Our college workshop moves people and goods between halls, and the person in charge needs both hands free.
We want a wooden-framed, battery-driven cart that follows its leader, or is steered by phone through our laptop.

1. Quantity: one cart, with no repeat planned.
2. Carry 80 kg, one seated rider or goods, between hand rails at least 400 mm apart.
3. Keep up at 0.7 m/s on the level when loaded. It must not be able to exceed 1.2 m/s there, whatever the software does.
4. Climb a 1 in 12 ramp fully loaded, and hold there with the power off.
5. Drive straight through a 750 mm door opening. Stay within 1.4 m in length, and park under a bench with 700 mm of headroom.
6. Weigh no more than 55 kg empty, so that two people can lift it into a van.
7. Keep 40 mm clear under the belly for cable covers.
8. A bystander must be able to stop it with one pull, without any software.
9. One person must be able to push it when the battery is flat.
10. Carry our depth camera, looking ahead. It is 276 mm wide, takes 12 W and comes with a 120 V plug-in adapter.
11. Carry our laptop, which runs the tracking and connects by USB type A. Send it a travel count at least every 40 mm.
12. Run for an hour on one charge.
13. Use is indoors and on dry paving.
14. Bought goods and raw stock should stay under 2,000 euros. Our workshop hours are not charged.
15. The drives must come apart with hand tools, and each worn piece must be replaceable singly, from our own machines or from a supplier.

The designer's answer:

**1. What the rider and the ramp ask of each wheel**

I allow 45 kg for the cart, so 125 kg moves. A 1 in 12 ramp takes 125 × 9.81 × 0.083 = 102 N. Rolling drag, taken as 3 %, adds 37 N. On 254 mm tyres that is 139 × 0.127 / 2 = 8.8 N·m a wheel.

I take the load's centre as 350 mm ahead of the drive axle, and the castor swivels stand 955 mm ahead. The rear wheels carry 80 × 605 / 955 = 51 kg of the rider and about 30 kg of cart, so 400 N each.

**2. Standing safely with the power off**

Two separately driven rear wheels steer the cart, and two castors carry the front. A two-wheeled balancer falls when someone pulls the stop. A steered axle needs a steering actuator and a linkage, and cannot turn on the spot. A single castor leaves 243 × 481 / 955 = 122 mm of support each side of centre at the front of the hand rails. Two castors leave about 204 mm, even swung inward.

The castors sit on a tongue ahead of the frame. Their contact points stay at least 893 mm ahead of the axle, beyond the seat boards' front end at 751 mm.

**3. A frame from the timber yard**

The cost aim and free workshop hours favour 38 × 89 mm lumber over welded tube or aluminium profile. Two boards laid flat form the seat. With 400 N at the middle of a 534 mm span, each sees 53 N·m / 21,400 mm³ = 2.5 MPa, so metal would gain nothing here. The arm rails stand 476 mm apart.

The castors push the tongue upward, so two M8 bolts hold it through the riser, and four more join it to the castor bar.

**4. A speed limit set by the battery**

One 12 V, 18 Ah lead-acid battery feeds motors wound for 24 V. The wheels then turn at 65 rpm unloaded: 65 × 2π / 60 × 0.127 = 0.86 m/s. Two batteries would double that, break the 1.2 m/s limit unless software held it, and add 5.3 kg.

**5. A gearbox we can open**

A sealed gearmotor fails the repair need. We make the housings, shafts and spur gears, and buy the armatures, magnets, brushes, brakes and throated bronze worm wheels.

- **Ratio:** a three-start worm on 36 teeth, then 19 on 51 teeth, gives 12 × 2.68 = 32.2. A single-start worm would save the spur pair. At a friction of 0.05, though, it passes about 64 %, where three starts pass about 84 %.
- **Torque:** 19 A give 0.89 N·m at the motor, and 0.89 × 32.2 × 0.82 = 23 N·m at the wheel. The ramp needs 8.8. The driver's 40 A limit allows about 40 N·m from rest.
- **Bearings:** the wheel sits 92 mm from the gearbox's middle and the 6003 bearings 26 mm either side of it. The outer one carries 400 × 118 / 52 = 908 N from the wheel load.
- **Shaft:** at that bearing it sees 400 N × 66 mm / 482 mm³ = 55 MPa in pre-hardened 42CrMo4.
- **Pushing by hand:** a quarter turn of a lever on each gearbox draws a dog sleeve out of the output gear. The wheel then turns free of the motor and its brake.

**6. Holding steel drives on soft wood**

Each gearbox cover is screwed to a 12 mm plywood plate. Its foot is bolted through the plate and the lower batten. At 40 N·m the floor pushes with 315 N, 76 mm below those foot screws, and the wheel load of 400 N acts 53 mm behind the plate. In reverse both press the motor against a timber block 214 mm above the screws: (315 × 76 + 400 × 53) / 214 = 211 N. Braking loads the block the same way. Driving forward, the two nearly cancel, and two loops of cable tie take what pull is left.

The whole rear box hangs behind the frame. Its joint carries 800 N × 141 mm = 113 N·m, and a skidding stop can double that, so half of its screws sit low in the cross member, where the joint tries to open.

**7. One pull that stops a rolling cart**

A plug on the left post carries only the coil current of a contactor. Pulling it parts the battery from the driver. An auxiliary contact also cuts the supply to the gate drivers and brakes, so the turning motors cannot keep the brakes open. Each spring-applied brake gives 2 × 32.2 = 64 N·m at its wheel.

The drives' rated 38 A run through 6 mm² leads and a 50 A fuse. A 10 A fuse guards the camera supply and the coil.

**8. Seeing ahead and counting travel**

The camera stands on the castor bar, ahead of the seat. A small inverter feeds its adapter. A card ring with 26 teeth on the wheel gives a count every 798 / 26 = 31 mm. The sensor sits at the left wheel only.

**Making one cart**

- Timber: sawn square and drilled in jigs. Deck and motor plates: routed plywood.
- Gear housings: A356 sand castings with 1° of draft and 3 mm of stock on the machined faces. The housing is symmetrical, so one pattern and core serve both sides; only the milled covers are handed. A die cannot pay for two castings.
- Shafts and sleeves: turned. Pinion and output gear: hobbed and case-hardened.
- Rims: turned and milled from billet. Motor caps: sintered nylon, for the heat.
- Bought: castors, foam-filled tyres, bearings, seals, battery, contactor, controller and inverter.

**Assembly and service**

1. Screw the lower frame together, then add posts, top bar, arm rails and seat boards. Bolt on the tongue and castor bar.
2. Build each motor on its flange and screw it to its housing.
3. Hold the output gear and dog sleeve through the housing's open front, and slide the shaft in from the side. Do the same with the worm wheel and countershaft. Grease and close.
4. Bolt the drives into the rear box, tie the motors, and screw the box to the frame.
5. Fit wheels, castors and deck. Connect the battery last.

Brushes come out through screw caps on the motor's sides. The right wheel comes off with one M12 nut; at the left wheel the sensor's strip must come off first.

**Check against the brief**

- Quantity: met; nothing needs series tooling.
- 80 kg: met on even floors. On uneven ground one castor can take the whole front load, about 430 N at 288 mm off centre. That twists the tongue to 124 N·m / 32,000 mm³ = 3.9 MPa, about all that pine bears in shear. The camera's adapter takes up the right seat board as far as 320 mm ahead of the axle, so a rider sits further forward than the 350 mm assumed and adds to it. To be tested. The tongue must be doubled to 76 mm by a second board glued beneath it, with the riser shortened to suit and the joints worked out for this twist: 124 N·m / 112,000 mm³ = 1.1 MPa. The inverter, adapter and camera lead must move below the seat board.
- Hand rails: met, 476 mm; at their rear ends the posts leave just 400 mm.
- Speed: top speed met, 0.86 m/s. The loaded 0.7 m/s should hold, and is to be tested.
- Ramp: met by calculation, 8.8 of 23 N·m. Holding needs 6.5 of 64 N·m. With the levers released there is no brake, so the cart must be chocked. Two wooden wedges must hang on the frame for this.
- Door: met, 630 mm running straight. A castor swung out reaches 395 mm from the centre line, so turn clear of the frame.
- Length: met, 1,251 mm with the castors swung forward. Height: met, 627 mm.
- Mass: met, 45 kg estimated.
- Belly: met. The timber clears 57 mm, and the camera's loose USB plug hangs at 48 mm.
- Stop: met, but harsh. The brakes ask for 1,014 N at the floor, more than the rear tyres grip, so they skid and the rider must hold on. A stop in reverse may lift the castors for a moment, and is to be tested. Brakes of 0.5 N·m must take their place: 0.5 × 32.2 = 16 N·m still holds the ramp's 6.5, and 2 × 16 / 0.127 = 252 N slows the loaded cart at about 2 m/s².
- Pushing by hand: met, with both levers turned.
- Camera: met, but its lead crosses the right seat board, where a rider sits on it. Laptop: met with goods, but it lies on the seat boards, so a rider must hold it. A tray with a strap must carry it on the top bar, within the 73 mm left under the bench. Travel count: met at 31 mm, but one wheel cannot measure a turn.
- One hour: to be tested. About 10 A on the level gives 18 / 10 = 1.8 h nominal, and lead-acid yields less at that rate.
- Dry use: met. The boards and terminals are open and the rings are card, so rain is excluded.
- Cost: not costed. Lumber, one battery, one casting pattern and our own machining serve it.
- Repair: met for gears, cross shafts, seals and brushes. Pressed bearings need a hand puller, a worn worm shaft needs a press to free its armature, and the glued magnets are replaced together with their motor tube. The armature must instead slide onto a keyed shaft and be held by a circlip, so that the shaft comes out by hand; its balance has to be checked.

I have yet to draw these changes into the model that follows. I will not release it until all of them are in.

design.py (build123d, millimetres) builds the pieces and their assembly, and ends with product, the parts list, where each made piece names the folder of its shop programs. Its other words: bodies: what moves as one, the first standing still; joins: how the copies of a body hold; joints: a tree, each at 0 in the pose drawn; stops: copies that meet at the end of a range; couples: gears, screws, belts and cables; followers: pushed along until they touch; rolls: how it runs on the floor; springs: their two ends; cables: drawn only; order: each copy with the way it comes from, and how far; show: about six seconds of the product at work; along: threaded on before the wire is fixed; carries: the load of its use; yearly: how many are made in a year; spec: the ratings, loads, sizes and flows of such a product; drives: what moves each axis; tools: tool points with their payload. Part 1 of 4:

FILE: design.py
"""Wooden follow-me cart: a lumber frame on two worm-and-spur wheelchair drives and two swivel castors."""
import copy
import functools
import math

from build123d import *


# ---------------------------------------------------------------- frame: in the cart's own axes, x across, y forward from the drive axle
HEADING = 90  # the cart stands with its rear toward the product's +x
THICK, WIDE, PLANK, EASE = 38, 89, 140, 3  # two-by-four and two-by-six, with eased edges
PLY = 12
INNER_HALF = 238  # between the side rails
OUTER_HALF = INNER_HALF + THICK
FRAME_TOP = 178
FRAME_LOW, FRAME_MID, SHELF_TOP = FRAME_TOP - WIDE, FRAME_TOP - WIDE / 2, FRAME_TOP + THICK
RAIL_REAR, RAIL_LENGTH = 179, 534
RAIL_FRONT = RAIL_REAR + RAIL_LENGTH
FRAME_REAR, FRAME_FRONT = RAIL_REAR - THICK, RAIL_FRONT + THICK
SHELF_INNER = 96
POST_LENGTH, ARM_LENGTH = 500, 295
POST_X, TOP = INNER_HALF - THICK / 2, FRAME_LOW + POST_LENGTH + THICK
UPRIGHT_INNER, BOX_LOW, BOX_TOP = 46, 57, 351
UPRIGHT_REAR = FRAME_REAR - THICK
BATTEN_REAR = UPRIGHT_REAR - THICK
BATTEN_Z = (BOX_LOW + THICK / 2, BOX_TOP - THICK / 2)
DECK_HALF, DECK_REAR, DECK_DEPTH = 195, 44, 181
DECK_TOP, DECK_FRONT = BOX_TOP + PLY, DECK_REAR + DECK_DEPTH
PLATE_WIDTH, PLATE_REAR = 62, BATTEN_REAR - PLY
PLATE_X, PLATE_NOTCH = DECK_HALF - PLATE_WIDTH / 2, 16
WEDGE_LENGTH, WEDGE_X, WEDGE_Z = 80, 157, 290
TONGUE_REAR, TONGUE_LENGTH = 716, 305
BAR_LENGTH, BAR_REAR = 572, 885
BAR_LOW, BAR_FRONT, BAR_Y = SHELF_TOP + THICK, BAR_REAR + PLANK, BAR_REAR + PLANK / 2
BAR_TOP = BAR_LOW + THICK
SPOT_X, SPOT_Z, SPOT_D, SPOT_DEPTH = 69, 150, 20, 3  # sunk screw in each upright
STRIP_LENGTH, STRIP_HEIGHT, STRIP_THICK, STRIP_REAR, STRIP_GAP = 165, 50, 6, 108, 34
STRIP_TAPE_Y, STRIP_SCREW_GAP, STRIP_BLOCK = 205, 26, 60  # block and screws lie under the tape

# ---------------------------------------------------------------- drive: origin on the axle, in the middle of the gearbox
AXLE_Z, DRIVE_X, WHEEL_X = 127, 151, 243
PRESSURE_ANGLE = 20
SPUR_MODULE, PINION_TEETH, GEAR_TEETH, SPUR_BACKLASH = 1.25, 19, 51, 0.08
WORM_MODULE, WORM_STARTS, WHEEL_TEETH, WORM_PITCH_D, WORM_BACKLASH = 1.25, 3, 36, 13, 0.12
LEAD_ANGLE = math.degrees(math.asin(WORM_STARTS * WORM_MODULE / WORM_PITCH_D))
WORM_LEAD = math.pi * WORM_PITCH_D * math.tan(math.radians(LEAD_ANGLE))
WORM_D, WORM_ROOT = WORM_PITCH_D + 2 * WORM_MODULE, WORM_PITCH_D - 2.5 * WORM_MODULE
WORM_PITCH, WORM_SLOPE = WORM_LEAD / WORM_STARTS, math.tan(math.radians(PRESSURE_ANGLE)) / math.cos(math.radians(LEAD_ANGLE))  # along its axis
WORM_GAP = WORM_PITCH / 2 + WORM_BACKLASH - 2.5 * WORM_MODULE * WORM_SLOPE  # at the root
WHEEL_PITCH_R, WHEEL_TIP, WHEEL_THROAT, WHEEL_SEAT = WHEEL_TEETH * WORM_PITCH / 2 / math.pi, 50.4, WORM_PITCH_D / 2 - WORM_MODULE, 14
PINION_TIP, GEAR_TIP = SPUR_MODULE * (PINION_TEETH + 2), SPUR_MODULE * (GEAR_TEETH + 2)
COUNTER_Z, MOTOR_Y = SPUR_MODULE * (PINION_TEETH + GEAR_TEETH) / 2, -30
WORM_ENDS = (COUNTER_Z - 12, COUNTER_Z + 12)

CASE_HALF, CASE_REAR, CASE_FRONT, CASE_LOW, CASE_TOP, CASE_HEEL, CASE_EDGE = 33, -49, 40.5, -41, 84, 36, 7
CASE_DRAFT, CASE_STOCK, CASE_BLEND, LIP, LIP_HALF = 1, 3, 2, 7, 38
BOSS_HALF, BOSS_D = 40, (45, 43)
RIB_HALF, RIB_LOW, LUG_LOW = 5, 8, 64
ROOM_HALF, ROOM_REAR, ROOM_LOW, ROOM_HEEL, ROOM_EDGE = 22, -43, -36.5, 30, 4  # the cored walls keep 3 from every wheel
ROOF_REAR, ROOM_TOP = 70, 74.5  # the roof rises toward the mouth
BEARING_IN, BEARING_OUT = 21, 31
CROSS_BORES = [(0, 35, 37, 1.6), (COUNTER_Z, 32, 33.7, 1.3)]  # height, seat, DIN 472 groove and its width
PILOT_D, PILOT_DEPTH, WORM_SEAL, WORM_SEAL_LEAD_IN, WORM_PASSAGE = 44, 4, (17, 28, 6), 1, 20
WORM_SEAL_Z = CASE_TOP - PILOT_DEPTH - 0.5 - WORM_SEAL[2]
GASKET, COVER_THICK = 0.5, 12
COVER_REAR = CASE_FRONT + GASKET
COVER_SCREWS = [(x, z) for x in (-28, 28) for z in (-28, 22, 72)]
MOUNT_SCREWS = [(x, z) for x in (-6, 18) for z in (-18, 20, 58)]
FOOT_X, FOOT_LOW, FOOT_BLEND, FOOT_SCREWS = -5, -62, 7, [(x, BATTEN_Z[0] - AXLE_Z) for x in (2, 30)]  # the cover's foot, bolted through plate and lower batten
RELEASE_X, RELEASE_THROW, RELEASE_NOSE, RELEASE_PIN_END, RELEASE_HEAD = -1.65, 6, 22, 16.5, 19  # freewheel eccentric
RELEASE_SWING, PAST_CENTRE, LEVER_REST, LEVER_Y, LEVER_LENGTH = 90, 17, -12, 82, 36  # the lever rests inboard
RELEASE_PIN_ANGLE = RELEASE_SWING - PAST_CENTRE + LEVER_REST  # behind the lever
RELEASE_BORE, BUSH_D, BUSH_REAR, BUSH_FRONT, RELEASE_RING_Y = 8, 12, COVER_REAR - 1, 75, 46
STOP_R, STOP_ARM_Y, STOP_ARM_END, STOP_DOWEL = 12.5, 37, 16, (16, 14)  # the stops inside the cover: arm and pins
DOWEL, DOWEL_DRILL, DOWEL_REAM = 4, 3.8, 3.98  # m6 pins, pressed

FLANGE, FLANGE_THICK, FLANGE_CORNER, FLANGE_SCREW = 78, 8, 4, 32
MOTOR_D, MOTOR_BORE, TUBE_LENGTH, RING_HEIGHT, SPIGOT = 78, 70, 107, 27, 4
FIELD_BORE, REGISTER = 68, SPIGOT + 0.5  # the tube is thicker behind the magnets, whose flux it carries, and is bored out at each end for the spigots
TUBE_LOW = CASE_TOP + FLANGE_THICK
RING_LOW = TUBE_LOW + TUBE_LENGTH
CAP_LOW = RING_LOW + RING_HEIGHT
CAP_D, CAP_HEIGHT, CAP_WALL, CAP_EDGE = 80, 42, 3, 4
BELL_TOP, BELL_ROOM, BELL_ROOF = CAP_LOW + 11, 54, CAP_LOW - 1
BRUSH_Z, HOLDER_D, HOLDER_END = RING_LOW + RING_HEIGHT / 2, 22, 46
CAP_SCREW_Z, CAP_SCREW_ANGLES = CAP_LOW + 5, (30, 210)
TIE_ROD_R, TIE_ROD_ANGLES, TIE_ROD_SEAT = 31, (110, 290), BELL_TOP - 8
MAGNET_ARC, TIMING_PIN, TIMING_PIN_AT = 130, (2, 8), (0, -(MOTOR_D + MOTOR_BORE) / 4)  # the poles lie on the brushes' axis, and a pin clocks the tube to the end bell
STACK_D, STACK_LOW, STACK_LENGTH, COMMUTATOR_D, AIR_GAP = 53, 112, 70, 28, 0.6
BRAKE_D, BRAKE_HEIGHT, BRAKE_SCREW_R, BRAKE_SCREW_ANGLES = 58, 22, 24, (0, 120, 240)
LEAD_HOLE, BRAKE_LEAD_HOLE, BRAKE_LEAD_R, SHAFT_FLAT = 12, 5, 32, 3

# ---------------------------------------------------------------- wheels: z along the axle from the middle of the tyre
TYRE_R, TYRE_HALF, TYRE_SHOULDER, TYRE_WALL, TREAD_DEPTH, TREAD_PITCHES = 127, 39, 21, (80, 101), 3, 32  # 10 x 3 (3.00-4)
BEAD_D, BEAD_HALF, RIM_D, RIM_HALF, BEAD_STRETCH, BEAD_SQUEEZE = 101.6, 29, 118, 34, 0.975, 2  # 4 inch rim; its halves squeeze the tyre between them
HUB_D, HUB_IN, HUB_OUT, RIM_WEB, INNER_WEB = 34, -26, 22, 6, 5
SPOKES, SPOKE_WIDTH, SPOKE_SWEEP, POCKET_R, POCKET_CORNER = 8, 3, 22, (19, 48), 4.5
RIM_BOLT_R, RIM_BOLTS = 37, 4
CROWN_D, CROWN_BAND, CROWN_TOOTH, CROWN_TEETH, CARD, CROWN_SEAM = 192, 16, 16, 26, 0.5, 0.4
WHEEL_OFFSET, COLLAR_D, COLLAR_END = WHEEL_X - DRIVE_X, 40, 51
SHAFT_END, SHAFT_SHOULDER = 133, WHEEL_OFFSET + HUB_OUT - 1.5
WHEEL_KEY, DOG_KEY, WORM_KEY = (5, 36, 90), (6, 14, 1), (5, 16, -3)  # DIN 6885: width, length, middle
GEAR_FACE, PINION_FACE, WHEEL_FACE, WHEEL_HUB = (9, 19), (8, 19.5), (-5, 5), (-12, 6)
GEAR_BORE, GEAR_JOURNAL, GEAR_FLOAT = 22.5, 19.92, 0.1
DOGS, DOG_PLAY, DOG_DEPTH, DOG_D, DOG_POCKET_D, DOG_CORNER = 6, 5, 2.5, (23.2, 32), 38, 2.2  # their play is in degrees
DOG_FLANGE_D, DOG_FLANGE, SPRING_SEAT = 42, (-8.1, -5.6), -19.7
SPRING_POCKET_D, SPRING_FLOOR = 26.6, DOG_FLANGE[0] + 1.8  # the spring stands in a pocket of the sleeve, which keeps it clear of solid when released
CLUTCH_SPRING = dict(wire=1.5, outer=26, active_coils=2, free_length=34, fitted_length=round(SPRING_FLOOR - SPRING_SEAT, 1))
CLUTCH_TRAVEL = round(DOG_FLANGE[1] - RELEASE_X + RELEASE_THROW + DOWEL / 2, 3)

CASTOR_X, CASTOR_TRAIL, CASTOR_TURN = 226, 62, -40
CASTOR_R, CASTOR_HALF, CASTOR_RIM_R, CASTOR_BLOCKS = 107, 33, 60, 30  # 2.50-4
CASTOR_PLATE, CASTOR_BOLTS, CASTOR_STEEL, FORK_HALF, FORK_TOP = (98, 112), (70, 80), 4, 43, -14
CASTOR_DROP = CASTOR_R - BAR_LOW

# ---------------------------------------------------------------- electrics
BATTERY, BATTERY_X, BATTERY_POST, BATTERY_LID = (77, 181, 158), -158, (22, 78), 0.6
SINK_HALF, SINK_BODY, SINK_LENGTH, SINK_HEIGHT, SINK_WALL, SINK_FINS, SINK_FIN = 44, 33, 70, 21, 3, 12, 1.8
SINK_Y, SINK_BOSS, SINK_BOSS_D, SINK_SCREWS = 81, 4, 7, [(-10, 22), (10, 22)]
BOARD, BOARD_THICK, BOARD_HOLES = (58, 66), 1.6, [(0, -10.5), (-25, 7), (25, 7), (-25, 29), (25, 29)]
BOARD_Z = DECK_TOP + SINK_WALL + SINK_BOSS
SIGNAL_AT, SIGNAL_PITCH, BRAKE_PLUG_AT, KEY_PLUG_AT, PLUG_PITCH = (0, 28), 3.5, (23.5, 22.2), (14, 29), 2.5
BRIDGE_Y, LEDGE_WIDTH, THERMAL_PAD = -2, 9, 0.5  # the transistors' row, and the heat sink's ledge under it
TERMINAL_Y, TERMINAL_PITCH, TERMINAL_SEAT, TERMINAL_PIN, TERMINAL_SCREW = -26.5, 9.5, 7, 2.4, 4
UNO, UNO_AT, UNO_PAD = (68.6, 53.3), (4, 186), 2  # Arduino Uno outline
CAMERA_FRONT, CAMERA_DEPTH, CAMERA_HALF, CAMERA_TAPER, CAMERA_HEIGHT, CAMERA_LIFT = 970, 56, 138, 30, 40, 30
CAMERA_FOOT, CAMERA_STRAP_X = (45, 40, 20), 102
CAMERA_TOP, CAMERA_Y = BAR_TOP + CAMERA_LIFT + CAMERA_HEIGHT, CAMERA_FRONT - CAMERA_DEPTH / 2
INVERTER, INVERTER_AT, INVERTER_OUTLET = (78, 120, 44), (136, 218), 22
LIGHTER_D, LIGHTER_REAR, LIGHTER_LENGTH = 26, 152, 52
LIGHTER_Z = FRAME_TOP + LIGHTER_D / 2
OUTLET, OUTLET_AT = (18, 26, 62), (RAIL_REAR + WIDE / 2, 322)
FUSES, FUSE_FOOT = {"Fuse holder": ((-160, 173), 0, 20, 26), "Lighter fuse holder": ((-38, 182), 90, 14, 22)}, 3  # under the deck: place, turn, half length, height
CONTACTOR, CONTACTOR_AT, CONTACTOR_STUD, LEAD_DROP = (40, 36, 32), (-90, 163), 10, 16  # under the deck
KEY_HOLE, KEY_HOLE_AT = 8, (KEY_PLUG_AT[0], 126)  # in the deck
COIL_AT, COIL_TURN, COIL_R, COIL_SLOPE, COIL_LOOPS, COIL_TIE = (10, 812, 281), -20, 14, 0.1, 6, 52
USB_END, USB_TIE, CAMERA_PLUG_AT = (257, 585), (222, 352, 184), (286, 690, 60)
SPLICE_AT, SPLICE_D, SPLICE_LENGTH = (-216, 76, 302), 7, 24
TAPE, TAPE_WIDTH, LEAD_TAPE_Y, RAIL_TAPE_Y, SHELF_TAPES = 0.3, 48, 325, 310, [(106, 648), (169, 372)]
LOOP_Y, LOOP_LOW, LOOP_LENGTH = 182, 398, 75
SHELF_LOOP, SHELF_LOOPS = (18, 10), [(130, 385), (-140, 385)]
TIE, TIE_WIDTH, TIE_Z = 1.2, 3.6, (294, 284)

SIDES = (1, -1)  # right, left
X, Y, Z = Vector(1, 0, 0), Vector(0, 1, 0), Vector(0, 0, 1)
LOW = (Align.CENTER, Align.CENTER, Align.MIN)
HIGH = (Align.CENTER, Align.CENTER, Align.MAX)

# Half sections of the turned pieces: (diameter, z, chamfer), along the outside with z rising and back through the bore
SEAT_10, SEAT_12, SEAT_17 = 10.004, 12.01, 17.012  # bearing journals: k5, m5, m5
OUTPUT_SHAFT = [(0, -BEARING_OUT), (SEAT_17, -BEARING_OUT, 0.5), (SEAT_17, -BEARING_IN), (22, -BEARING_IN), (22, -20.5), (27, -20.5), (27, SPRING_SEAT), (21.96, SPRING_SEAT), (21.96, GEAR_FACE[0] - GEAR_FLOAT, 0.3),
                (GEAR_JOURNAL, GEAR_FACE[0] - GEAR_FLOAT), (GEAR_JOURNAL, BEARING_IN, 0.2), (SEAT_17, BEARING_IN),  # this shoulder takes the wheel nut's load
                (SEAT_17, BEARING_OUT + 1), (16.98, BEARING_OUT + 2), (16.98, SHAFT_SHOULDER, 0.5), (12, SHAFT_SHOULDER), (12, SHAFT_END, 1.2), (0, SHAFT_END)]
COUNTERSHAFT = [(0, -BEARING_OUT), (SEAT_12, -BEARING_OUT, 0.5), (SEAT_12, -20.5), (13.98, -20.5, 0.3), (13.98, WHEEL_HUB[1]), (20, WHEEL_HUB[1]), (20, PINION_FACE[0]), (PINION_TIP, PINION_FACE[0], 0.5),
                (PINION_TIP, PINION_FACE[1], 0.5), (17, PINION_FACE[1]), (17, BEARING_IN), (SEAT_12, BEARING_IN), (SEAT_12, BEARING_OUT, 0.5), (0, BEARING_OUT)]
WORM_SHAFT = [(0, WORM_ENDS[0]), (WORM_D, WORM_ENDS[0]), (WORM_D, WORM_ENDS[1]), (9.6, WORM_ENDS[1]), (9.6, 68), (15, 68), (17, 71), (17, CASE_TOP - 1.1), (16.2, CASE_TOP - 1.1), (16.2, CASE_TOP), (SEAT_17, CASE_TOP),
              (SEAT_17, CASE_TOP + 10), (21, CASE_TOP + 10), (21, 100, 0.5), (17, 100), (17, RING_LOW - 3, 0.5), (14, RING_LOW - 3), (14, BELL_ROOF, 0.3), (SEAT_10, BELL_ROOF), (SEAT_10, BELL_ROOF + 9, 0.5), (7.98, BELL_ROOF + 9),
              (7.98, BELL_TOP + 12, 0.5), (0, BELL_TOP + 12)]
WORM_WHEEL = [(WHEEL_SEAT, WHEEL_HUB[0], 0.5), (24, WHEEL_HUB[0], 0.5), (24, WHEEL_FACE[0]), (WHEEL_TIP, WHEEL_FACE[0]), (WHEEL_TIP, WHEEL_FACE[1]), (24, WHEEL_FACE[1]), (24, WHEEL_HUB[1], 0.5), (WHEEL_SEAT, WHEEL_HUB[1], 0.5)]
WHEEL_SPACER = [(14.1, -BEARING_IN, 0.3), (18, -BEARING_IN, 0.3), (18, WHEEL_HUB[0], 0.3), (14.1, WHEEL_HUB[0], 0.3)]
OUTPUT_GEAR = [(GEAR_BORE, GEAR_FACE[0], 0.3), (GEAR_TIP, GEAR_FACE[0], 0.5), (GEAR_TIP, GEAR_FACE[1], 0.5), (GEAR_BORE, GEAR_FACE[1], 0.4)]
GEAR_BUSH = [(20, GEAR_FACE[0], 0.3), (GEAR_BORE + 0.04, GEAR_FACE[0], 0.3), (GEAR_BORE + 0.04, GEAR_FACE[1]), (26, GEAR_FACE[1]), (26, GEAR_FACE[1] + 1.2), (22.6, GEAR_FACE[1] + 1.2), (22.6, BEARING_IN - GEAR_FLOAT),
             (20, BEARING_IN - GEAR_FLOAT, 0.3)]
DOG_SLEEVE = [(22.02, SPRING_FLOOR, 0.4), (SPRING_POCKET_D, SPRING_FLOOR), (SPRING_POCKET_D, DOG_FLANGE[0], 0.3), (DOG_FLANGE_D, DOG_FLANGE[0], 0.3), (DOG_FLANGE_D, DOG_FLANGE[1], 0.3), (DOG_D[1], DOG_FLANGE[1]),
              (DOG_D[1], GEAR_FACE[0] + DOG_DEPTH, 0.3), (DOG_D[0], GEAR_FACE[0] + DOG_DEPTH, 0.2), (DOG_D[0], GEAR_FACE[0] - 0.3), (22.02, GEAR_FACE[0] - 0.3)]
SEAL_SLEEVE = [(17.04, BEARING_OUT, 0.4), (22, BEARING_OUT, 0.5), (22, BOSS_HALF + 0.5), (COLLAR_D, BOSS_HALF + 0.5, 0.5), (COLLAR_D, COLLAR_END, 2), (17.04, COLLAR_END, 0.4)]
HUB_SPACER = [(17.1, COLLAR_END, 0.4), (26, COLLAR_END, 0.5), (26, WHEEL_OFFSET + HUB_IN, 0.5), (17.1, WHEEL_OFFSET + HUB_IN, 0.4)]
RELEASE_STEM = RELEASE_BORE - 0.08
RELEASE_SPINDLE = [(0, RELEASE_NOSE), (RELEASE_HEAD, RELEASE_NOSE, 0.3), (RELEASE_HEAD, BUSH_REAR, 0.3), (RELEASE_STEM, BUSH_REAR), (RELEASE_STEM, RELEASE_RING_Y - 1), (5.6, RELEASE_RING_Y - 1), (5.6, RELEASE_RING_Y + 1),
                   (RELEASE_STEM, RELEASE_RING_Y + 1), (RELEASE_STEM, BUSH_FRONT + 0.1), (6, BUSH_FRONT + 0.1), (6, BUSH_FRONT + 0.9), (RELEASE_STEM, BUSH_FRONT + 0.9), (RELEASE_STEM, LEVER_Y + 6, 0.8), (0, LEVER_Y + 6)]
RELEASE_BUSH = [(RELEASE_BORE, BUSH_REAR, 0.8), (BUSH_D + 3, BUSH_REAR), (BUSH_D + 3, COVER_REAR), (BUSH_D + 0.04, COVER_REAR), (BUSH_D + 0.04, PLATE_REAR - 1), (BUSH_D - 0.2, PLATE_REAR), (BUSH_D - 0.2, BUSH_FRONT, 0.5),
                (RELEASE_BORE, BUSH_FRONT, 0.3)]
MOTOR_FLANGE = [(35, CASE_TOP - PILOT_DEPTH, 0.5), (PILOT_D - 0.04, CASE_TOP - PILOT_DEPTH, 0.5), (PILOT_D - 0.04, CASE_TOP), (MOTOR_BORE - 0.04, CASE_TOP), (MOTOR_BORE - 0.04, TUBE_LOW + SPIGOT, 0.5),
                (28, TUBE_LOW + SPIGOT), (28, CASE_TOP + 10), (35, CASE_TOP + 10), (35, CASE_TOP), (37, CASE_TOP), (37, CASE_TOP - 1.6), (35, CASE_TOP - 1.6)]
MOTOR_TUBE = [(MOTOR_BORE, TUBE_LOW, 0.5), (MOTOR_D, TUBE_LOW), (MOTOR_D, RING_LOW), (MOTOR_BORE, RING_LOW, 0.5),
              (MOTOR_BORE, RING_LOW - REGISTER), (FIELD_BORE, RING_LOW - REGISTER - 1), (FIELD_BORE, TUBE_LOW + REGISTER + 1), (MOTOR_BORE, TUBE_LOW + REGISTER)]
# the top bearing floats: its outer ring slides in the end bell, against the wave washer
END_BELL = [(BELL_ROOM, RING_LOW - SPIGOT, 0.5), (MOTOR_BORE - 0.04, RING_LOW - SPIGOT, 0.5), (MOTOR_BORE - 0.04, RING_LOW), (MOTOR_D, RING_LOW), (MOTOR_D, CAP_LOW), (CAP_D - 2 * CAP_WALL - 0.4, CAP_LOW),
            (CAP_D - 2 * CAP_WALL - 0.4, BELL_TOP, 0.8), (18, BELL_TOP), (18, BELL_ROOF + 9), (26.015, BELL_ROOF + 9), (26.015, BELL_ROOF, 0.5), (BELL_ROOM, BELL_ROOF)]
OUTER_RIM = [(17.04, HUB_IN, 0.5), (HUB_D - 0.1, HUB_IN, 1), (HUB_D - 0.1, 0), (BEAD_D, 0, 1), (BEAD_D, BEAD_HALF), (RIM_D, BEAD_HALF, 1), (RIM_D, RIM_HALF, 2), (2 * POCKET_R[1], RIM_HALF), (2 * POCKET_R[0], HUB_OUT), (17.04, HUB_OUT, 0.5)]
INNER_RIM = [(BEAD_D - 8, -RIM_HALF, 2), (RIM_D, -RIM_HALF, 2), (RIM_D, -BEAD_HALF, 1), (BEAD_D, -BEAD_HALF), (BEAD_D, 0, 1), (HUB_D, 0, 0.6), (HUB_D, HUB_IN + 2, 0.6), (HUB_D + 8, HUB_IN + 2, 1), (HUB_D + 8, -INNER_WEB), (BEAD_D - 8, -INNER_WEB)]


# ---------------------------------------------------------------- modelling helpers
def polar(radius, angle):
    return radius * math.cos(math.radians(angle)), radius * math.sin(math.radians(angle))


def facing(at, way):
    """A place whose z points along way."""
    return Plane(Vector(at), z_dir=Vector(way)).location


def section(profile):
    """The corners (radius, z) of a half section, with its chamfers cut."""
    spots, out = [Vector(p[0] / 2, p[1]) for p in profile], []
    for k, (p, spot) in enumerate(zip(profile, spots)):
        out += [spot + (spots[j % len(spots)] - spot).normalized() * p[2] for j in (k - 1, k + 1)] if len(p) > 2 else [spot]
    return [(round(v.X, 4), round(v.Y, 4)) for v in out]


def spin(profile, mode=Mode.ADD):
    with BuildSketch(Plane.XZ) as half:
        Polygon(*section(profile), align=None)
    revolve(half.sketch, Axis.Z, mode=mode)


def block(x, y, z, edge=0.0, mode=Mode.ADD):
    with BuildPart() as lump:
        with Locations((sum(x) / 2, sum(y) / 2, sum(z) / 2)):
            Box(abs(x[1] - x[0]), abs(y[1] - y[0]), abs(z[1] - z[0]))
        if edge:
            fillet(lump.edges(), edge)
    add(lump.part, mode=mode)


def rod(at, way, d, length, mode=Mode.ADD):
    with Locations(facing(at, way)):
        Cylinder(d / 2, length, align=LOW, mode=mode)


def hole(at, way, d, depth, countersink=0.0, tap=0, tap_depth=0.0, ream=0.0):
    """A drilled hole, depth to the end of its full diameter."""
    return dict(at=tuple(round(v, 3) for v in at), along=tuple(round(v, 5) for v in way), d=d, depth=round(depth, 3), countersink=countersink, tap=tap, tap_depth=tap_depth, ream=ream)


def drill(holes):
    tools = []
    for h in holes:
        d = h["ream"] or h["d"]
        mouth = h["tap"] or d
        top = [(h["countersink"], -1), (h["countersink"], 0), (mouth, (h["countersink"] - mouth) / 2)] if h["countersink"] else [(mouth, -1)]
        thread = [(mouth, h["tap_depth"]), (d, h["tap_depth"])] if h["tap"] else []
        with BuildPart() as tool:
            spin([(0, -1), *top, *thread, (d, h["depth"]), (0, h["depth"] + 0.3 * d)])
        tools.append(tool.part.moved(facing(h["at"], h["along"])))
    add(tools, mode=Mode.SUBTRACT)


def thread(d, pitch, start, end, male=False):
    return {"male": male, "d": d, "pitch": pitch, "from": list(start), "to": list(end)}


def band(points, left, right=0.0):
    """The corners of a strip along points, so wide to the left and to the right of the run."""
    spots = [Vector(*p) for p in points]
    normals = [Z.cross(b - a).normalized() for a, b in zip(spots, spots[1:])]
    mitres = [(m + n) / (1 + m.dot(n)) for m, n in zip(normals[:1] + normals, normals + normals[-1:])]
    return [(v.X, v.Y) for v in [p - m * right for p, m in zip(spots, mitres)] + [p + m * left for p, m in zip(spots, mitres)][::-1]]


def ring(bore, outside, height):
    with BuildPart() as piece:
        Cylinder(outside / 2, height, align=LOW)
        Cylinder(bore / 2, height, align=LOW, mode=Mode.SUBTRACT)
    return piece.part


def turned(profile):
    with BuildPart() as piece:
        spin(profile)
    return piece.part


def involute(module, teeth, backlash):
    """The outline of a hobbed wheel, with a tooth on +x."""
    pitch, angle = module * teeth / 2, math.radians(PRESSURE_ANGLE)
    base, root, tip = pitch * math.cos(angle), pitch - 1.25 * module, pitch + module
    unrolled = lambda a: math.tan(a) - a
    half = lambda r: math.degrees(math.pi / 2 / teeth - backlash / 2 / pitch + unrolled(angle) - unrolled(math.acos(min(base / r, 1))))
    first = max(base, root)
    radii = [first + (tip - first) * (k / 5) ** 1.5 for k in range(6)]
    with BuildSketch() as wheel:
        with BuildLine():
            for k in range(teeth):
                mid = 360 * k / teeth
                for hand in SIDES:
                    Spline([polar(r, mid + hand * half(r)) for r in radii])
                    if first > root:
                        Line(polar(root, mid + hand * half(first)), polar(first, mid + hand * half(first)))
                ThreePointArc(polar(tip, mid - half(tip)), polar(tip, mid), polar(tip, mid + half(tip)))
                ThreePointArc(polar(root, mid + half(first)), polar(root, mid + 180 / teeth), polar(root, mid + 360 / teeth - half(first)))
        make_face()
    return wheel.sketch.face()


KEY_DEPTHS = {5: (3, 2.3), 6: (3.5, 2.8)}  # DIN 6885: in the shaft, in the hub


def key_floor(key, d):
    return d / 2 - KEY_DEPTHS[key[0]][0]


def key_roof(key, d):
    return d / 2 + KEY_DEPTHS[key[0]][1]


def key_seat(key, d):
    with BuildSketch(Plane((key_floor(key, d), 0, key[2]), x_dir=Z, z_dir=X)) as seat:
        SlotOverall(key[1], key[0])
    extrude(seat.sketch, d / 2, mode=Mode.SUBTRACT)


def keyway(key, d, play=0.0):
    block((0, key_roof(key, d)), (-(key[0] + play) / 2, (key[0] + play) / 2), (-100, 100), mode=Mode.SUBTRACT)


# ---------------------------------------------------------------- timber and its screws
def lying(at, along, flat):
    """The place of a timber: its length along one way, its thickness along the other."""
    return Plane(at, x_dir=along, z_dir=flat).location


SPINE_Y, SHELF_X, UPRIGHT_X = RAIL_REAR + RAIL_LENGTH / 2, SHELF_INNER + WIDE / 2, UPRIGHT_INNER + WIDE / 2
RAIL_X, POST_Y, BOX_MID = INNER_HALF + THICK / 2, RAIL_REAR + WIDE / 2, (BOX_LOW + BOX_TOP) / 2
CROSS_Y = (RAIL_REAR - THICK / 2, RAIL_FRONT + THICK / 2)
WEDGE_THICK = PLATE_REAR - MOTOR_Y - MOTOR_D / 2
STRIP_FACE = -OUTER_HALF - STRIP_GAP - STRIP_THICK
HANDS = {1: "Right", -1: "Left"}
TIMBER = {  # (length, width, thickness), places
    **{f"{HANDS[s]} side rail": ((RAIL_LENGTH, WIDE, THICK), [lying((s * RAIL_X, SPINE_Y, FRAME_MID), Y, X)]) for s in SIDES},
    "Spine": ((RAIL_LENGTH, WIDE, THICK), [lying((0, SPINE_Y, FRAME_MID), Y, X)]),
    "Rear cross member": ((2 * OUTER_HALF, WIDE, THICK), [lying((0, CROSS_Y[0], FRAME_MID), X, Y)]),
    "Front cross member": ((2 * OUTER_HALF, WIDE, THICK), [lying((0, CROSS_Y[1], FRAME_MID), X, Y)]),
    "Shelf board": ((FRAME_FRONT - FRAME_REAR, WIDE, THICK), [lying((s * SHELF_X, SPINE_Y, FRAME_TOP + THICK / 2), Y, Z) for s in SIDES]),
    **{f"{HANDS[s]} post": ((POST_LENGTH, WIDE, THICK), [lying((s * POST_X, POST_Y, FRAME_LOW + POST_LENGTH / 2), Z, X)]) for s in SIDES},
    "Top bar": ((2 * INNER_HALF, WIDE, THICK), [lying((0, POST_Y, TOP - THICK / 2), X, Z)]),
    **{f"{HANDS[s]} arm rail": ((ARM_LENGTH, WIDE, THICK), [lying((s * RAIL_X, RAIL_REAR + ARM_LENGTH / 2, TOP - WIDE / 2), Y, X)]) for s in SIDES},
    **{f"{HANDS[s]} upright": ((BOX_TOP - BOX_LOW, WIDE, THICK), [lying((s * UPRIGHT_X, FRAME_REAR - THICK / 2, BOX_MID), Z, Y)]) for s in SIDES},
    "Lower batten": ((2 * DECK_HALF, THICK, THICK), [lying((0, UPRIGHT_REAR - THICK / 2, BATTEN_Z[0]), X, Y)]),
    "Upper batten": ((2 * DECK_HALF, THICK, THICK), [lying((0, UPRIGHT_REAR - THICK / 2, BATTEN_Z[1]), X, Y)]),
    "Wedge block": ((WEDGE_LENGTH, WEDGE_THICK, THICK), [lying((s * WEDGE_X, PLATE_REAR - WEDGE_THICK / 2, WEDGE_Z), X, Z) for s in SIDES]),
    "Filler": ((2 * SHELF_INNER - 2, THICK, THICK), [lying((0, CROSS_Y[1], FRAME_TOP + THICK / 2), X, Z)]),
    "Riser": ((SHELF_TOP - FRAME_LOW, WIDE, WIDE), [lying((0, FRAME_FRONT + WIDE / 2, (SHELF_TOP + FRAME_LOW) / 2), Z, Y)]),
    "Tongue": ((TONGUE_LENGTH, WIDE, THICK), [lying((0, TONGUE_REAR + TONGUE_LENGTH / 2, SHELF_TOP + THICK / 2), Y, Z)]),
    "Castor bar": ((BAR_LENGTH, PLANK, THICK), [lying((0, BAR_Y, BAR_LOW + THICK / 2), X, Z)]),
    "Strip block": ((STRIP_BLOCK, THICK, STRIP_GAP), [lying((-OUTER_HALF - STRIP_GAP / 2, STRIP_TAPE_Y, AXLE_Z), Y, X)]),
    "Sensor strip": ((STRIP_LENGTH, STRIP_HEIGHT, STRIP_THICK), [lying((STRIP_FACE + STRIP_THICK / 2, STRIP_REAR + STRIP_LENGTH / 2, AXLE_Z), Y, -X)]),
    "Deck": ((2 * DECK_HALF, DECK_DEPTH, PLY), [lying((0, DECK_REAR + DECK_DEPTH / 2, BOX_TOP + PLY / 2), X, Z)]),
    **{f"{HANDS[s]} motor plate": ((BOX_TOP - BOX_LOW, PLATE_WIDTH, PLY), [lying((s * PLATE_X, PLATE_REAR + PLY / 2, BOX_MID), Z, -Y)]) for s in SIDES},
}
WOOD_SCREWS = {"Frame screw": (5, 70), "Heavy screw": (6, 70), "Long screw": (6, 90), "Spine screw": (6, 150), "Panel screw": (4, 45), "Strip screw": (4, 60), "Small screw": (3, 12)}
PILOT, CLEAR = {3: 2, 4: 2.6, 5: 3.3, 6: 4}, {3: 3.4, 4: 4.5, 5: 5.5, 6: 6.5}
ROW = 26  # of a screw from a timber's middle: three diameters stay to its edge
BUTT_Z, RAIL_Z, POST_SCREWS = (FRAME_MID - 20, FRAME_MID + 20), (FRAME_MID - ROW, FRAME_MID + ROW), [(-ROW, 13), (ROW, ROW), (ROW, -ROW)]
SPINE_SINK = (14, 32)  # counterbores in the riser: diameter, depth to the heads
FOOT_SCREW = 6  # from the end of a fuse holder's or the contactor's body


def under_deck(at, turn=0):
    return Pos(*at, BOX_TOP) * Rot(0, 0, turn)


FIXINGS = {  # screw, the way it is driven, its heads
    "rear cross": ("Long screw", Y, [(s * RAIL_X, FRAME_REAR, z) for s in SIDES for z in RAIL_Z]),
    "front cross": ("Long screw", -Y, [(s * RAIL_X, FRAME_FRONT, z) for s in SIDES for z in RAIL_Z]),
    "spine front": ("Spine screw", -Y, [(0, FRAME_FRONT + WIDE - SPINE_SINK[1], z) for z in RAIL_Z]),  # through the riser and the cross member
    "spine": ("Frame screw", Y, [(0, FRAME_REAR, z) for z in BUTT_Z]),
    "post foot": ("Heavy screw", Y, [(s * POST_X, FRAME_REAR, FRAME_MID) for s in SIDES]),
    **{f"{HANDS[s]} post": ("Heavy screw", s * X, [(s * (INNER_HALF - THICK), POST_Y + y, FRAME_MID + z) for y, z in POST_SCREWS]) for s in SIDES},
    "shelves": ("Frame screw", -Z, [(s * SHELF_X + x, y, SHELF_TOP) for s in SIDES for y, row in zip(CROSS_Y, ((-23, 0, 23), (-23, 23))) for x in row]),
    "top bar": ("Frame screw", -Z, [(s * POST_X, RAIL_REAR + y, TOP) for s in SIDES for y in (30, 72)]),
    **{f"{HANDS[s]} arm": ("Frame screw", -s * X, [(s * OUTER_HALF, RAIL_REAR + y, TOP - z) for y, z in ((16, THICK / 2), (70, 74))]) for s in SIDES},
    "battens": ("Heavy screw", -Y, [(s * UPRIGHT_X + x, FRAME_REAR, z) for s in SIDES for x in (-23, 23) for z in BATTEN_Z]),
    "box front": ("Heavy screw", -Y, [(s * x, RAIL_REAR, z) for s in SIDES for x, z in ((SPOT_X, BUTT_Z[0]), (100, BUTT_Z[0]), (100, BUTT_Z[1]))]),
    "box rear": ("Frame screw", Y, [(s * SPOT_X, UPRIGHT_REAR + SPOT_DEPTH, SPOT_Z) for s in SIDES]),
    "filler": ("Frame screw", -Z, [(s * 70, CROSS_Y[1], SHELF_TOP) for s in SIDES]),
    "riser": ("Long screw", Y, [(s * ROW, RAIL_FRONT, z) for s in SIDES for z in (RAIL_Z[0], BUTT_Z[1])]),
    "tongue rear": ("Frame screw", -Z, [(x, CROSS_Y[1], BAR_LOW) for x in (-ROW, 0, ROW)]),
    "tongue": ("Long screw", -Z, [(s * ROW, FRAME_FRONT + WIDE / 2 - ROW, BAR_LOW) for s in SIDES]),
    "plates": ("Panel screw", Y, [(s * PLATE_X + x, PLATE_REAR, BATTEN_Z[1]) for s in SIDES for x in (-16, 16)]),
    "deck": ("Panel screw", -Z, [(s * x, y, DECK_TOP) for s in SIDES for x, y in ((PLATE_X, UPRIGHT_REAR - THICK / 2), (UPRIGHT_X, FRAME_REAR - THICK / 2))]),
    "strip": ("Strip screw", X, [(STRIP_FACE, STRIP_TAPE_Y + s * STRIP_SCREW_GAP / 2, AXLE_Z) for s in SIDES]),
    "heat sink": ("Small screw", -Z, [(x, SINK_Y + y, DECK_TOP + SINK_WALL) for x, y in SINK_SCREWS]),
    "fuse": ("Small screw", Z, [tuple((under_deck(at, turn) * Pos(s * (half + FOOT_SCREW), 0, -FUSE_FOOT)).position)
                                for at, turn, half, _ in (*FUSES.values(), (CONTACTOR_AT, 0, CONTACTOR[0] / 2, 0)) for s in SIDES]),
}
CASTOR_BOLT_SPOTS = [(s * CASTOR_X + i * CASTOR_BOLTS[0] / 2, BAR_Y + j * CASTOR_BOLTS[1] / 2) for s in SIDES for i in SIDES for j in SIDES]
BAR_BOLT_SPOTS = [(s * ROW, BAR_Y + y) for s in SIDES for y in (-30, 30)]  # under the camera's foot
TONGUE_BOLT_SPOTS = [(s * ROW, FRAME_FRONT + WIDE - 24) for s in SIDES]  # under the cable's coil
FRAME_WASHER, FOOT_WASHER = (8.4, 30, 2), (6.4, 25, 1.5)
THROUGH_HOLES = [  # the timbers that they pass, diameter, countersink, way, mouths
    (("Castor bar",), 11, 0, -Z, [(x, y, BAR_TOP) for x, y in CASTOR_BOLT_SPOTS]),
    (("Castor bar", "Tongue"), 8.5, 18, -Z, [(x, y, BAR_TOP) for x, y in BAR_BOLT_SPOTS]),
    (("Tongue", "Riser"), 9.5, 0, -Z, [(x, y, BAR_LOW) for x, y in TONGUE_BOLT_SPOTS]),
    (("Deck",), KEY_HOLE, 0, -Z, [(*KEY_HOLE_AT, DECK_TOP)]),
    *[((f"{HANDS[s]} motor plate", *more), 6.6, 0, Y, [(s * (DRIVE_X + x), PLATE_REAR, AXLE_Z + z) for x, z in spots]) for s in SIDES for spots, more in ((MOUNT_SCREWS, ()), (FOOT_SCREWS, ("Lower batten",)))],
]


def local(name, at, way=Z):
    """A point and a direction of the frame in a timber's own coordinates."""
    back = TIMBER[name][1][0].inverse()
    spot = (back * Pos(at)).position
    return spot, (back * Pos(Vector(at) + way)).position - spot


def timber_holes(name):
    """A clearance hole for each screw or bolt that passes through a timber, a pilot hole for each that ends in it."""
    size = TIMBER[name][0]
    holes = [hole(*local(name, (0, FRAME_FRONT + WIDE, z), -Y), SPINE_SINK[0], SPINE_SINK[1] - 0.5) for z in RAIL_Z if name == "Riser"]
    for screw, driven, heads in FIXINGS.values():
        d, length = WOOD_SCREWS[screw]
        for head in heads:
            at, way = local(name, head, driven)
            k = max(range(3), key=lambda i: abs(tuple(way)[i]))
            enters = -size[k] / 2 - at.dot(way)
            if any(abs(tuple(at)[i]) > size[i] / 2 for i in range(3) if i != k) or enters >= length or enters + size[k] <= 0:
                continue
            if enters + size[k] < length:
                holes.append(hole(at + way * max(enters, 0), way, CLEAR[d], size[k] + min(enters, 0) + 1, 2 * d if enters < 0.01 else 0))
            else:
                holes.append(hole(at + way * enters, way, PILOT[d], length - enters + 0.3))
    for timbers, d, countersink, driven, mouths in THROUGH_HOLES:
        for at, way in (local(name, mouth, driven) for mouth in mouths if name in timbers):
            through = abs(Vector(size).dot(way))
            holes.append(hole(at - way * (through / 2 + at.dot(way)), way, d, through + 1, countersink if name == timbers[0] else 0))
    return holes


def spot_face(name):
    return local(name, ((1 if name.startswith("Right") else -1) * SPOT_X, UPRIGHT_REAR, SPOT_Z), Y)


def make_timber(name):
    length, width, thickness = TIMBER[name][0]
    with BuildPart() as timber:
        with BuildSketch(Plane.YZ):
            RectangleRounded(width, thickness, EASE)
        extrude(amount=length / 2, both=True)
        if name.endswith("upright"):
            rod(*spot_face(name), SPOT_D, SPOT_DEPTH, Mode.SUBTRACT)
        if holes := timber_holes(name):
            drill(holes)
    return timber.part


def panel_outline(name):
    with BuildSketch() as outline:
        Rectangle(*TIMBER[name][0][:2])
        if name.endswith("motor plate"):  # notch for the freewheel spindle
            s = 1 if name.startswith("Right") else -1
            at, way = local(name, (s * (DRIVE_X + RELEASE_X), PLATE_REAR, AXLE_Z), -s * X)
            with Locations((at.X, at.Y + way.Y * 10)):
                SlotCenterToCenter(20, PLATE_NOTCH, rotation=90, mode=Mode.SUBTRACT)
    return outline.sketch


def make_panel(name):
    with BuildPart() as panel:
        extrude(panel_outline(name), TIMBER[name][0][2] / 2, both=True)
        drill(timber_holes(name))
    return panel.part


# ---------------------------------------------------------------- gearbox
FLANGE_SPOTS = [(i * FLANGE_SCREW, j * FLANGE_SCREW) for i in SIDES for j in SIDES]
HOUSING_FLANGE_HOLES = [hole((x, MOTOR_Y + y, CASE_TOP), -Z, 4.2, 13, tap=5, tap_depth=10) for x, y in FLANGE_SPOTS]
HOUSING_COVER_HOLES = [hole((x, CASE_FRONT, z), -Y, 4.2, 13, tap=5, tap_depth=10) for x, z in COVER_SCREWS]


def drafted(y, z, half, heel=0.0, edge=0.0):
    """A lump of the casting, drawn out to both sides of the parting at x = 0, with its rear and lower edges rounded."""
    with BuildPart() as lump:
        with BuildSketch(Plane.YZ) as outline:
            with Locations((sum(y) / 2, sum(z) / 2)):
                Rectangle(y[1] - y[0], z[1] - z[0])
            if heel:
                fillet(outline.vertices().sort_by(Axis((0, 0, 0), (1, 1, 0)))[0], heel)
        extrude(amount=half, both=True, taper=CASE_DRAFT)
        if edge:
            fillet([e for e in lump.edges() if abs(e.center().X) > half - 0.01 and e.center().Y < y[1] - 3 and e.center().Z < z[1] - 3], edge)
    return lump.part


@functools.cache
def housing_casting():
    """The outside of the gear housing as cast, with stock on its top, its front and its bosses."""
    top, front, rear = CASE_TOP + CASE_STOCK, CASE_FRONT + CASE_STOCK, MOTOR_Y - FLANGE / 2
    with BuildPart() as casting:
        add(drafted((CASE_REAR, front - 1), (CASE_LOW, top - 1), CASE_HALF, CASE_HEEL, CASE_EDGE))
        add(drafted((CASE_FRONT - LIP, front), (CASE_LOW - 0.5, top - 0.5), LIP_HALF))
        with BuildPart() as seat:
            add(drafted((rear, rear + FLANGE), (CASE_TOP - LIP, top), FLANGE / 2))
            fillet([e for e in seat.edges().filter_by(Axis.Z, tolerance=2) if abs(e.center().X) > 1], FLANGE_CORNER)
        add(drafted((MOTOR_Y + FLANGE_SCREW - 7, MOTOR_Y + FLANGE_SCREW + 5), (LUG_LOW, top - 3), FLANGE / 2 - 1))
        under_seat = [e for e in casting.edges() for c in [e.center()] if LUG_LOW - 1 < c.Z < CASE_TOP - 1 and c.Y < 10 and abs(c.X) < CASE_HALF + 0.1]
        fillet([e for e in under_seat if e.length > 3 and e.is_interior], CASE_BLEND)
        with BuildPart():
            with BuildSketch(Plane.YZ):
                Polygon((CASE_REAR + 3, RIB_LOW - 10), (CASE_REAR + 3, CASE_TOP - 3), (rear + 1, CASE_TOP - 3), align=None)
            extrude(amount=RIB_HALF, both=True, taper=CASE_DRAFT)
        fillet([e for e in casting.edges() if e.length > 20 and abs(abs(e.center().X) - RIB_HALF) < 0.1 and e.is_interior], CASE_BLEND)
        behind_lip = CASE_FRONT - LIP + CASE_HALF * math.tan(math.radians(CASE_DRAFT))
        with BuildSketch(Plane.XY.offset(CASE_LOW + CASE_EDGE + 1)) as coves:
            with Locations((0, behind_lip - CASE_BLEND)):
                Rectangle(2 * (CASE_HALF + CASE_BLEND), LIP / 2, align=(Align.CENTER, Align.MIN))
                with GridLocations(2 * (CASE_HALF + CASE_BLEND), 0, 2, 1):
                    Circle(CASE_BLEND, mode=Mode.SUBTRACT)
        extrude(coves.sketch, top - CASE_LOW - CASE_EDGE - 3)
        for (z, *_), d in zip(CROSS_BORES, BOSS_D):
            half = BOSS_HALF + CASE_STOCK
            flare = [(d + 8, CASE_HALF - 1), (d + 1, CASE_HALF + 2), (d - 2, half)]
            with Locations(Plane.YZ.shift_origin((0, 0, z))):
                add(turned([(0, -half), *[(a, -b) for a, b in flare[::-1]], *flare, (0, half)]))
        add(drafted((-RIB_HALF - 2, RIB_HALF + 2), (COUNTER_Z / 2 - 5, COUNTER_Z / 2 + 5), half))
    return casting.part


def housing_room(front):
    with BuildPart() as room:
        with BuildSketch(Plane.YZ) as outline:
            roof = ROOF_REAR + (ROOM_TOP - ROOF_REAR) * (front - ROOM_REAR) / (CASE_FRONT - ROOM_REAR)
            Polygon((ROOM_REAR, ROOM_LOW), (front, ROOM_LOW), (front, roof), (ROOM_REAR, ROOF_REAR), align=None)
            corners = outline.vertices().group_by(Axis.X)[0].sort_by(Axis.Y)
            fillet(corners[0], ROOM_HEEL)
            fillet(outline.vertices().group_by(Axis.X)[0].sort_by(Axis.Y)[-1], ROOM_EDGE + 1)
        extrude(amount=ROOM_HALF, both=True)
        fillet([e for e in room.edges() if abs(e.center().X) > ROOM_HALF - 0.01 and e.center().Y < front - 1], ROOM_EDGE)
    return room.part

def make_gear_housing():
    """Packed with grease. One sand casting serves both sides, where a series has a die casting"""
    with BuildPart() as housing:
        add(housing_casting())
        add(housing_room(CASE_FRONT + 10), mode=Mode.SUBTRACT)
        block((-BOSS_HALF, BOSS_HALF), (-100, CASE_FRONT), (-100, CASE_TOP), mode=Mode.INTERSECT)
        for z, seat, groove, width in CROSS_BORES:
            half = [(seat, BEARING_OUT), (groove, BEARING_OUT), (groove, BEARING_OUT + width), (seat, BEARING_OUT + width), (seat, BOSS_HALF - 0.5), (seat + 2, BOSS_HALF + 0.5)]
            with Locations(Plane.YZ.shift_origin((0, 0, z))):
                add(turned([(0, -half[-1][1]), *[(a, -b) for a, b in half[::-1]], *half, (0, half[-1][1])]), mode=Mode.SUBTRACT)
        floor = WORM_SEAL_Z + WORM_SEAL[2]
        with Locations((0, MOTOR_Y)):
            add(turned([(0, ROOF_REAR - 1), (WORM_PASSAGE, ROOF_REAR - 1), (WORM_PASSAGE, WORM_SEAL_Z), (WORM_SEAL[1], WORM_SEAL_Z), (WORM_SEAL[1], floor, WORM_SEAL_LEAD_IN), (PILOT_D, floor), (PILOT_D, CASE_TOP), (0, CASE_TOP)]), mode=Mode.SUBTRACT)
        drill(HOUSING_FLANGE_HOLES + HOUSING_COVER_HOLES)
    return housing.part


def cover_outline(s=0):
    """In the cover's own plane: x is the cart's -x, y its z. With a side, it has that side's foot."""
    with BuildSketch() as outline:
        if s:
            corners = [(-LIP_HALF, CASE_TOP), (-LIP_HALF, CASE_LOW), (FOOT_X, CASE_LOW), (FOOT_X, FOOT_LOW), (LIP_HALF, FOOT_LOW), (LIP_HALF, CASE_TOP)]
            Polygon(*[(-s * x, z) for x, z in corners[::-s]], align=None)
            heel = outline.vertices().sort_by_distance((-s * FOOT_X, CASE_LOW, 0))
            fillet(heel[1:], FLANGE_CORNER)
            fillet(outline.vertices().sort_by_distance((-s * FOOT_X, CASE_LOW, 0))[0], FOOT_BLEND)
        else:
            with Locations((0, (CASE_LOW + CASE_TOP) / 2)):
                RectangleRounded(2 * LIP_HALF, CASE_TOP - CASE_LOW, FLANGE_CORNER)
    return outline.sketch


def cover_holes(s):
    return ([hole((x, z, COVER_THICK), -Z, 5.5, COVER_THICK + 1, 11.2) for x, z in COVER_SCREWS],
            [hole((-s * x, z, COVER_THICK), -Z, 5, COVER_THICK + 4, tap=6, tap_depth=COVER_THICK + 2) for x, z in MOUNT_SCREWS + FOOT_SCREWS],
            [hole((-s * RELEASE_X, 0, COVER_THICK), -Z, BUSH_D - 0.2, COVER_THICK + 2, ream=BUSH_D)])


def stop_holes(s):
    """On the gasket side, for the two pins that the freewheel spindle's arm meets; the arm points the same way as the lever."""
    beside = math.degrees(math.asin(DOWEL / STOP_R))
    ends = (LEVER_REST - beside, LEVER_REST + RELEASE_SWING + beside)
    return [hole((s * (inboard - RELEASE_X), up, 0), Z, DOWEL_DRILL, STOP_DOWEL[1] / 2 + 1.5, ream=DOWEL_REAM) for inboard, up in (polar(STOP_R, a) for a in ends)]


def make_gear_cover(s):
    with BuildPart() as cover:
        extrude(cover_outline(s), COVER_THICK)
        drill(sum(cover_holes(s), stop_holes(s)))
        with Locations((-s * RELEASE_X, 0)):  # lead-in for the bush
            Cone(BUSH_D / 2 + 0.5, 0, BUSH_D / 2 + 0.5, align=LOW, mode=Mode.SUBTRACT)
    return cover.part


def make_cover_gasket():
    with BuildPart() as gasket:
        with BuildSketch():
            add(cover_outline())
            with Locations((0, (ROOM_LOW + ROOM_TOP) / 2)):
                RectangleRounded(2 * ROOM_HALF, ROOM_TOP - ROOM_LOW, ROOM_EDGE, mode=Mode.SUBTRACT)
            with Locations(COVER_SCREWS):
                Circle(2.75, mode=Mode.SUBTRACT)
        extrude(amount=GASKET)
    return gasket.part


def make_worm_shaft():
    """The armature's shaft, with a right-hand three-start worm on its lower end; at mid height a gap looks along +y."""
    rise = (WORM_D - WORM_ROOT) / 2
    gap, flank = 360 * WORM_GAP / 2 / WORM_LEAD, 360 * rise * WORM_SLOPE / WORM_LEAD
    with BuildSketch() as lobes:
        with BuildLine():
            for k in range(WORM_STARTS):
                mid, step = 90 + 360 * k / WORM_STARTS, 360 / WORM_STARTS
                ThreePointArc(*[polar(WORM_ROOT / 2, mid + a) for a in (-gap, 0, gap)])
                for hand in SIDES:
                    Spline([polar(WORM_ROOT / 2 + rise * i / 6, mid + hand * (gap + flank * i / 6)) for i in range(7)])
                ThreePointArc(*[polar(WORM_D / 2, mid + a) for a in (gap + flank, step / 2, step - gap - flank)])
        make_face()
    slices = 8
    height = (WORM_ENDS[1] - WORM_ENDS[0]) / slices
    turn = Solid.extrude_linear_with_rotation(lobes.sketch.face(), (0, 0, 0), (0, 0, height), 360 * height / WORM_LEAD)
    with BuildPart() as shaft:
        spin([(0, WORM_ENDS[1]), *WORM_SHAFT[3:]])
        add([copy.deepcopy(turn).moved(Pos(0, 0, z) * Rot(0, 0, 360 * (z - COUNTER_Z) / WORM_LEAD)) for z in (WORM_ENDS[0] + k * height for k in range(slices))], clean=False)
        block((SHAFT_FLAT, 10), (-5, 5), (BELL_TOP, BELL_TOP + 20), mode=Mode.SUBTRACT)
    return shaft.part


def worm_gap(z):
    """The section at z of the gap on +x, as a hob with the worm's thread leaves it while the wheel rolls past."""
    root, top = -MOTOR_Y - math.sqrt((WORM_D / 2 + WORM_MODULE / 4) ** 2 - z ** 2), WHEEL_TIP / 2 + 0.1

    def flank(r, hand):
        angles = []
        for depth in (root + (r - root) * (k / 60) for k in range(61)):
            reach = -MOTOR_Y - depth
            half = (WORM_PITCH + WORM_BACKLASH) / 4 - (math.hypot(reach, z) - WORM_PITCH_D / 2) * WORM_SLOPE
            on_worm = WORM_LEAD * math.atan2(z, reach) / 2 / math.pi + hand * half
            for way in SIDES:
                along = way * math.sqrt(max(r ** 2 - depth ** 2, 0))
                angles.append(hand * (math.atan2(along, depth) - (along - on_worm) / WHEEL_PITCH_R))
        return Vector(*polar(r, hand * math.degrees(max(angles))), z)

    left, right = ([flank(root + (top - root) * k / 6, hand) for k in range(7)] for hand in SIDES)
    return Wire([Edge.make_spline(left), Edge.make_line(left[-1], right[-1]), Edge.make_spline(right[::-1]), Edge.make_line(right[0], left[0])])


def make_worm_wheel():
    """Its throat wraps the worm, so the teeth bear along lines: 270 MPa at the rated torque. It comes from a gear cutter, as the shop's hob can't sink a throat"""
    half = WHEEL_FACE[1] + 0.1
    gap = Solid.make_loft([worm_gap(half * k / 3) for k in range(-3, 4)])
    with BuildPart() as wheel:
        spin(WORM_WHEEL)
        Torus(-MOTOR_Y, WHEEL_THROAT, mode=Mode.SUBTRACT)
        add([copy.deepcopy(gap).moved(Rot(0, 0, 360 * (k + 0.5) / WHEEL_TEETH)) for k in range(WHEEL_TEETH)], mode=Mode.SUBTRACT, clean=False)
        keyway(WORM_KEY, WHEEL_SEAT, 0.03)
    return wheel.part


def tooth_gaps(teeth, face):
    with BuildSketch(Plane.XY.offset(face[0])) as gaps:
        Circle(SPUR_MODULE * (teeth + 4) / 2)
        add(involute(SPUR_MODULE, teeth, SPUR_BACKLASH).scale(1.0001), mode=Mode.SUBTRACT)
    extrude(gaps.sketch, face[1] - face[0], mode=Mode.SUBTRACT)


def make_countershaft():
    with BuildPart() as shaft:
        spin(COUNTERSHAFT)
        tooth_gaps(PINION_TEETH, PINION_FACE)
        key_seat(WORM_KEY, WHEEL_SEAT)
    return shaft.part


def dog_gap(inner, outer):
    """The room between two dogs, on +x; its flanks point at the axis."""
    half = 90 / DOGS + DOG_PLAY / 4
    with BuildSketch() as gap:
        Polygon(*[(x, s * x * math.tan(math.radians(half))) for x, s in ((inner, -1), (outer, -1), (outer, 1), (inner, 1))], align=None)
        fillet(gap.vertices(), DOG_CORNER)
    return gap.sketch


GEAR_POCKET, SLEEVE_GAP = (GEAR_BORE / 2 - 3, DOG_POCKET_D / 2), (DOG_D[0] / 2 - 3.2, DOG_D[1] / 2 + 3)


def make_output_gear():
    """It runs free on its bush; it drives the dog sleeve by the six pockets in its face."""
    with BuildPart() as gear:
        spin(OUTPUT_GEAR)
        tooth_gaps(GEAR_TEETH, GEAR_FACE)
        with BuildSketch(Plane.XY.offset(GEAR_FACE[0])) as pockets:
            with PolarLocations(0, DOGS, 180 / DOGS):
                add(dog_gap(*GEAR_POCKET))
        extrude(pockets.sketch, DOG_DEPTH + 0.5, mode=Mode.SUBTRACT)
    return gear.part


def make_output_shaft():
    with BuildPart() as shaft:
        spin(OUTPUT_SHAFT)
        key_seat(DOG_KEY, 22)
        key_seat(WHEEL_KEY, 17)
    return shaft.part


def make_dog_sleeve():
    """Its six dogs find the gear's pockets within 55 degrees of the wheel's turn."""
    with BuildPart() as sleeve:
        spin(DOG_SLEEVE)
        with BuildSketch(Plane.XY.offset(GEAR_FACE[0])) as gaps:
            with PolarLocations(0, DOGS):
                add(dog_gap(*SLEEVE_GAP))
        extrude(gaps.sketch, DOG_DEPTH, mode=Mode.SUBTRACT)
        keyway(DOG_KEY, 22, 0.06)
    return sleeve.part


def make_wheel_spacer():
    return turned(WHEEL_SPACER)


def make_gear_bush():
    return turned(GEAR_BUSH)


def make_seal_sleeve():
    """Its collar keeps dirt off the seal."""
    return turned(SEAL_SLEEVE)


def make_hub_spacer():
    return turned(HUB_SPACER)


def make_clutch_spring():
    """It presses the dog sleeve into the gear with 36 N, and with 43 N when released."""
    return ring(CLUTCH_SPRING["outer"] - 2 * CLUTCH_SPRING["wire"], CLUTCH_SPRING["outer"], CLUTCH_SPRING["fitted_length"])


RELEASE_PINS = {s: (*polar(RELEASE_THROW, -s * RELEASE_PIN_ANGLE), RELEASE_NOSE) for s in SIDES}  # one spindle serves both sides, with its pin in the one hole or the other
RELEASE_HOLES = [hole(at, way, DOWEL_DRILL, depth, ream=DOWEL_REAM) for at, way, depth in (*[(at, Z, 11.5) for at in RELEASE_PINS.values()], ((RELEASE_HEAD / 2, 0, STOP_ARM_Y), -X, 10.5), ((RELEASE_BORE / 2, 0, LEVER_Y), -X, 11))]


def make_release_spindle():
    """Its eccentric pin draws the dog sleeve out of the gear; the lever points along +x. Wherever the dogs still touch, the clutch spring throws it back to drive; past dead centre it holds it on its stop."""
    with BuildPart() as spindle:
        spin(RELEASE_SPINDLE)
        drill(RELEASE_HOLES)
    return spindle.part


def make_release_bush():
    return turned(RELEASE_BUSH)


def make_lever_knob():
    with BuildPart() as knob:
        spin([(0, 0), (13, 0, 2), (14, 15, 1), (4.2, 15, 0.4), (4.2, 3), (0, 3)])
    return knob.part


# ---------------------------------------------------------------- motor
MOTOR_FLANGE_HOLES = [hole((x, y, TUBE_LOW), -Z, 5.5, FLANGE_THICK + 1) for x, y in FLANGE_SPOTS]
